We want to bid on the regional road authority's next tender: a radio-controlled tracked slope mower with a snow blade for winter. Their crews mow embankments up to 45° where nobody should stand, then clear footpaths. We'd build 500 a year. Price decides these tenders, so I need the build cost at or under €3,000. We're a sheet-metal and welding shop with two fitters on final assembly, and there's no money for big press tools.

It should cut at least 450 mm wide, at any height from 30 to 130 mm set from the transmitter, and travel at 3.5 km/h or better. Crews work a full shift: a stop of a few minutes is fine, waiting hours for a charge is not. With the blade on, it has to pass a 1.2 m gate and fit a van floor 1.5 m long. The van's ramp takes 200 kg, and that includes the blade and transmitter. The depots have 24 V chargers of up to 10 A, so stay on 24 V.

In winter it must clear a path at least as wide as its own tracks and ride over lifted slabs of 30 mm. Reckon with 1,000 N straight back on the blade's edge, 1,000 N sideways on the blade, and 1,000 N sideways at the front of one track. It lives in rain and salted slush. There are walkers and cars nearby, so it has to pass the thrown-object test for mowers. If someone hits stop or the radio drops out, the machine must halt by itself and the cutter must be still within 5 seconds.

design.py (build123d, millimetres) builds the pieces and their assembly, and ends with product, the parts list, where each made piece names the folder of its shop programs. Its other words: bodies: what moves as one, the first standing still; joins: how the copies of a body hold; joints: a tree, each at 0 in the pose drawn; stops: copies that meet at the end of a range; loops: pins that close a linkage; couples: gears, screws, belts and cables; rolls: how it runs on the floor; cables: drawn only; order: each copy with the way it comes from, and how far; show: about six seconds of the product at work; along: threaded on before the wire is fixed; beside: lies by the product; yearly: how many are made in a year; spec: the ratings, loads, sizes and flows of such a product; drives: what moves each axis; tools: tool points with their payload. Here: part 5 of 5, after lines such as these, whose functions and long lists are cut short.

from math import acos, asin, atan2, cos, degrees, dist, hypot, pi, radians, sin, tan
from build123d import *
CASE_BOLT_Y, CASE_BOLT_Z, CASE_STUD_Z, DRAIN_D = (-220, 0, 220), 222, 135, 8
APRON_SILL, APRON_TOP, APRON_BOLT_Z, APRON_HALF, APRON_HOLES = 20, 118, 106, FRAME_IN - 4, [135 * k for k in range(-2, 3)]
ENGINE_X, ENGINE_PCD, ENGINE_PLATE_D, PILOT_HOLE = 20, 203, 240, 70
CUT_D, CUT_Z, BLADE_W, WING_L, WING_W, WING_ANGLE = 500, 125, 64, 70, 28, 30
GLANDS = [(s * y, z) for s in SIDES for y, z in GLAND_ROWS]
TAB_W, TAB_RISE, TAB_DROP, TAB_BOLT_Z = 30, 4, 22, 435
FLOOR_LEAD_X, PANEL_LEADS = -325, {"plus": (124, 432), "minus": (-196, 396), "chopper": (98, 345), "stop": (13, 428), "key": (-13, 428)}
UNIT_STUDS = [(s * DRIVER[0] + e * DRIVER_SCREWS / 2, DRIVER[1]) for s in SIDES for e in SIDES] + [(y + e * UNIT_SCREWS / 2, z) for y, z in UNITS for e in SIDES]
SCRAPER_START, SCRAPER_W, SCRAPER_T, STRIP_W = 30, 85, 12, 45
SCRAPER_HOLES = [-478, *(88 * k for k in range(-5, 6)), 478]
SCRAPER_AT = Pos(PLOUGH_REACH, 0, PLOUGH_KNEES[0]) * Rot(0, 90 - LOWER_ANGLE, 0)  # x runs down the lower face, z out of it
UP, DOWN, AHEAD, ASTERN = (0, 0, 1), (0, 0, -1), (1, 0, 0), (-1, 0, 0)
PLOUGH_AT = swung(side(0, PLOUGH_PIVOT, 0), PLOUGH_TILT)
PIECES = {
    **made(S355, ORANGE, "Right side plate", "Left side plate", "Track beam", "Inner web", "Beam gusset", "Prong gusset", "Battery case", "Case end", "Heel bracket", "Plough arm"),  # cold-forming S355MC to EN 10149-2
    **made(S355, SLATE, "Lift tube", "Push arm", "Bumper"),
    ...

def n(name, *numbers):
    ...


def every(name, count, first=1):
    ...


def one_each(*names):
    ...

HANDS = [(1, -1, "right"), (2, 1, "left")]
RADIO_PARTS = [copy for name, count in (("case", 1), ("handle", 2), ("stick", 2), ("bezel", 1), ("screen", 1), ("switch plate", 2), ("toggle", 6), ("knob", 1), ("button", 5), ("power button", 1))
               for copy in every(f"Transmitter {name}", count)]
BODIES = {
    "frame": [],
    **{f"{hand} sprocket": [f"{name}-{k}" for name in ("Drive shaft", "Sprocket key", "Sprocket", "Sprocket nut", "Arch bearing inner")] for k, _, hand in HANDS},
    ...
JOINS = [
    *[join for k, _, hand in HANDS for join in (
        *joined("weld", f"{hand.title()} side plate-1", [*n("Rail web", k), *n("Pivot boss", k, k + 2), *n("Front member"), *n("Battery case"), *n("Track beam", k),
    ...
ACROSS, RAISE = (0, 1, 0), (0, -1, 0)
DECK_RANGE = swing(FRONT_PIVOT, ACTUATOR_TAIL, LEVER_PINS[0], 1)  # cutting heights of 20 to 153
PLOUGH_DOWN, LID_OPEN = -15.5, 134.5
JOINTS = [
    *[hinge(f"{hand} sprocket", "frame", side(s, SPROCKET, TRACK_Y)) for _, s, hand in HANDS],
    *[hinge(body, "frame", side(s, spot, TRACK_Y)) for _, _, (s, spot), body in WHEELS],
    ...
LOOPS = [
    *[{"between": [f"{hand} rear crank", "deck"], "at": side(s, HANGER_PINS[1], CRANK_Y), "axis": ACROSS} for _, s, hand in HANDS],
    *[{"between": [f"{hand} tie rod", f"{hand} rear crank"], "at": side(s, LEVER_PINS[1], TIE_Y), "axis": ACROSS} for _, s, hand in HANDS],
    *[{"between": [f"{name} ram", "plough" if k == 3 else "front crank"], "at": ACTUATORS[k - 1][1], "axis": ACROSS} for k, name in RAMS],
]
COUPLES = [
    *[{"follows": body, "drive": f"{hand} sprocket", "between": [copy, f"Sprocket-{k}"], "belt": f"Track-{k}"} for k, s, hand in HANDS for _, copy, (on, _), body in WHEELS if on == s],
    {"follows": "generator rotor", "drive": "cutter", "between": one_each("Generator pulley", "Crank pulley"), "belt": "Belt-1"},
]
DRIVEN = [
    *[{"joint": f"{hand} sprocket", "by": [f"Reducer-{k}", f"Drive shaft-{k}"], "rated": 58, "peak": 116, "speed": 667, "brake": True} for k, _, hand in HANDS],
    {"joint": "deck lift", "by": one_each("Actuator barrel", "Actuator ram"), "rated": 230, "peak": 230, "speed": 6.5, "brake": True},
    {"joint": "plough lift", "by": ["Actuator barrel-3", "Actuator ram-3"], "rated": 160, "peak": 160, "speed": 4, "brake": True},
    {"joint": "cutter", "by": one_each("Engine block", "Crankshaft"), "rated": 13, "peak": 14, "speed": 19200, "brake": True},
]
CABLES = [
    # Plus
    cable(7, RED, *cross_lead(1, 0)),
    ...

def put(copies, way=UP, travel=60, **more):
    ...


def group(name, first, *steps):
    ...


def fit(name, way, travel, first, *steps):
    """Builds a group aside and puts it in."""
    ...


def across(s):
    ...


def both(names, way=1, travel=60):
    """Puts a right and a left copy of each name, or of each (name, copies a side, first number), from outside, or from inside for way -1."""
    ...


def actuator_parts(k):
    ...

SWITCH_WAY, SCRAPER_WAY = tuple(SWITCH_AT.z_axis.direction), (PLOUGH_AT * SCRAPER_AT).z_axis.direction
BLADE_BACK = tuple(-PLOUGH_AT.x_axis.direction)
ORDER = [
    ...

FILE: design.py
    put(every("Case bolt", len(CASE_BOLT_Y)) + every("Case nut", len(CASE_BOLT_Y)), ASTERN, 20),
    *fit("box", UP, 220, n("Box tray"), put(every("Cover bracket", 2), AHEAD), put(every("Clinch nut", 2), DOWN, 20), put(every("Hinge nut", 4), ASTERN, 20),
         put(every("Gland", len(GLANDS)), AHEAD, 20), put(every("Gland nut", len(GLANDS)), ASTERN, 20), put(n("Lead grommet", 3, 4), UP, 20),
         *both(["Fan"], -1), *both([("Fan screw", 4, 1)], travel=20), put(n("Aerial"), across(-1), 20), put(n("Aerial nut"), across(1), 20),
         put(n("Brake chopper"), UP, 200), put(every("Floor bolt", 2), DOWN, 20), put(every("Floor nut", 2), UP, 20),
         *fit("electrics", UP, 200, n("Electrics plate"), put(every("Standoff", 6) + every("Unit stud", len(UNIT_STUDS)), AHEAD, 20), put(every("Lead grommet", len(PANEL_LEADS), 5), ASTERN, 20),
              put(n("Control board"), ASTERN), put(every("Board screw", 6), ASTERN, 20),
              put([*every("Motor driver", 2), *one_each("Contactor", "Main fuse", "Receiver", "Charge fuse", "Minus bar", "Tilt sensor")], ASTERN), put(every("Unit nut", len(UNIT_STUDS)), ASTERN)),
         put(every("Floor bolt", 2, 3), DOWN, 20), put(every("Floor nut", 2, 3), UP, 20),
         put(every("Tab bolt", 2), AHEAD, 20), {"put": every("Tab nut", 2), "path": [(-20, 0, 0), (0, TAB_W, 0), (0, 0, 60)]}),
    *both([("Box bolt", 2, 1)], travel=30), *[{"put": n("Box nut", 2 * k - j), "path": [(0, -inward * s, 0), (-8, 0, 0), (0, 0, 200)]} for k, s, _ in HANDS for j, inward in ((1, 30), (0, 12))],
    *fit("lid", UP, 220, n("Box lid"), put(n("Lid seal"), (1, 0, -1), 60), *[put([f"Fixed leaf-{k}", f"Lid leaf-{k}"]) for k in (1, 2)], put(every("Hinge screw", 4), DOWN, 20),
         put(one_each("Stop switch", "Stop button")), put(n("Panel nut", 1), DOWN), put(n("Key switch"), SWITCH_WAY), put(n("Panel nut", 2), tuple(-v for v in SWITCH_WAY), 40),
         put(one_each("Lock body", "Lock plug"), ASTERN), put(n("Panel nut", 3), AHEAD, 30), put(n("Lock cam"), AHEAD, 30), put(n("Lock screw"), AHEAD, 20)),
    put(every("Hinge screw", 4, 5), AHEAD, 20),
    group("cover", n("Motor cover"), put(n("Cover rib"), DOWN), put(n("Charging socket"), AHEAD, 40), put(every("Socket screw", 2), AHEAD, 20), put(every("Socket nut", 2), ASTERN, 20)),
    {"put": ["@cover"], "path": [(2, 0, 0), (6, 0, 2), (0, 0, 150)]},
    put(every("Cover bolt", 4), UP, 20),
    *fit("plough", AHEAD, 150, n("Plough blade"), put(n("Plough tube"), BLADE_BACK), put(every("Plough rib", 4) + every("Plough arm", 2) + every("Ram lug", 2) + every("Plough skid", 2), BLADE_BACK),
         put(every("Plough brace", 2), BLADE_BACK),
         *both([("Pivot bush", 1, 13)], travel=20), put(n("Scraper"), tuple(SCRAPER_WAY)), put(every("Scraper spacer", len(SCRAPER_HOLES)), tuple(SCRAPER_WAY), 20),
         put(n("Clamp strip"), tuple(SCRAPER_WAY)),
         put(every("Scraper bolt", len(SCRAPER_HOLES)), tuple(-SCRAPER_WAY), 25)),
    *both(["Plough pin"], travel=30), *both([("Pin washer", 1, 7)], -1, 10), put(n("Pin clip", 9, 10), ASTERN, 25),
    group("plough actuator", actuator_parts(3), put(n("Clevis sleeve", 3), across(1))),
    {"put": ["@plough actuator"], "path": [(0, 0, 30), (-4, 0, 10), (0, 0, 200)]},
    put(n("Clevis bolt", 3) + n("Ram pin"), across(-1)), put(n("Clevis nut", 3), across(1), 20), put(n("Pin clip", 11), ASTERN, 25),
    put(n("Rear apron"), ASTERN), put(every("Scraper spacer", len(APRON_HOLES), len(SCRAPER_HOLES) + 1), ASTERN, 20), put(n("Apron strip"), ASTERN),
    put(every("Apron nut", len(APRON_HOLES)), ASTERN, 20),
    put(RADIO_PARTS, UP, 150),
]

product = {
    "name": "Radio-controlled tracked slope mower with snow blade",
    "yearly": 500,
    "pieces": PIECES,
    "bodies": BODIES,
    "joins": JOINS,
    "joints": JOINTS,
    "loops": LOOPS,
    "couples": COUPLES,
    "drives": DRIVEN,
    "tools": [{"on": "Cutter boss-1", "at": (ENGINE_X, 0, CUT_Z), "payload_kg": 0},
              {"on": "Scraper-1", "at": tuple((PLOUGH_AT * SCRAPER_AT * Pos(SCRAPER_START + SCRAPER_W, 0)).position), "payload_kg": 0}],
    "stops": [{"joint": "lid", "at": LID_OPEN, "between": one_each("Lid leaf", "Fixed leaf")}],
    "rolls": {"along": AHEAD, "wheels": [["right rear idler", "Idler-1"], ["left rear idler", "Idler-3"]], "driven_by": "right rear idler"},
    "beside": RADIO_PARTS,
    "cables": CABLES,
    "order": ORDER,
    "show": [
        {"move": {"deck lift": -30, "cutter": 360}, "seconds": 1.5},
        {"move": {"right sprocket": 360, "left sprocket": 360, "cutter": 2160}, "seconds": 2, "steady": True},
        {"move": {"deck lift": DECK_RANGE[1], "plough lift": PLOUGH_DOWN}, "seconds": 1.5},
        {"move": {"right sprocket": 540, "left sprocket": 540, "plough lift": 0}, "seconds": 1.5},
    ],
    "spec": {"grams": 153000, "volts": 24, "loads": [
        {"on": "Scraper-1", "newtons": 1000, "way": ASTERN}, {"on": "Plough tube-1", "newtons": 1000, "way": ACROSS}, {"on": "Idler-2", "newtons": 1000, "way": ACROSS},
        *[{"joint": f"{hand} sprocket", "newton_metres": 116} for _, _, hand in HANDS]]},
}
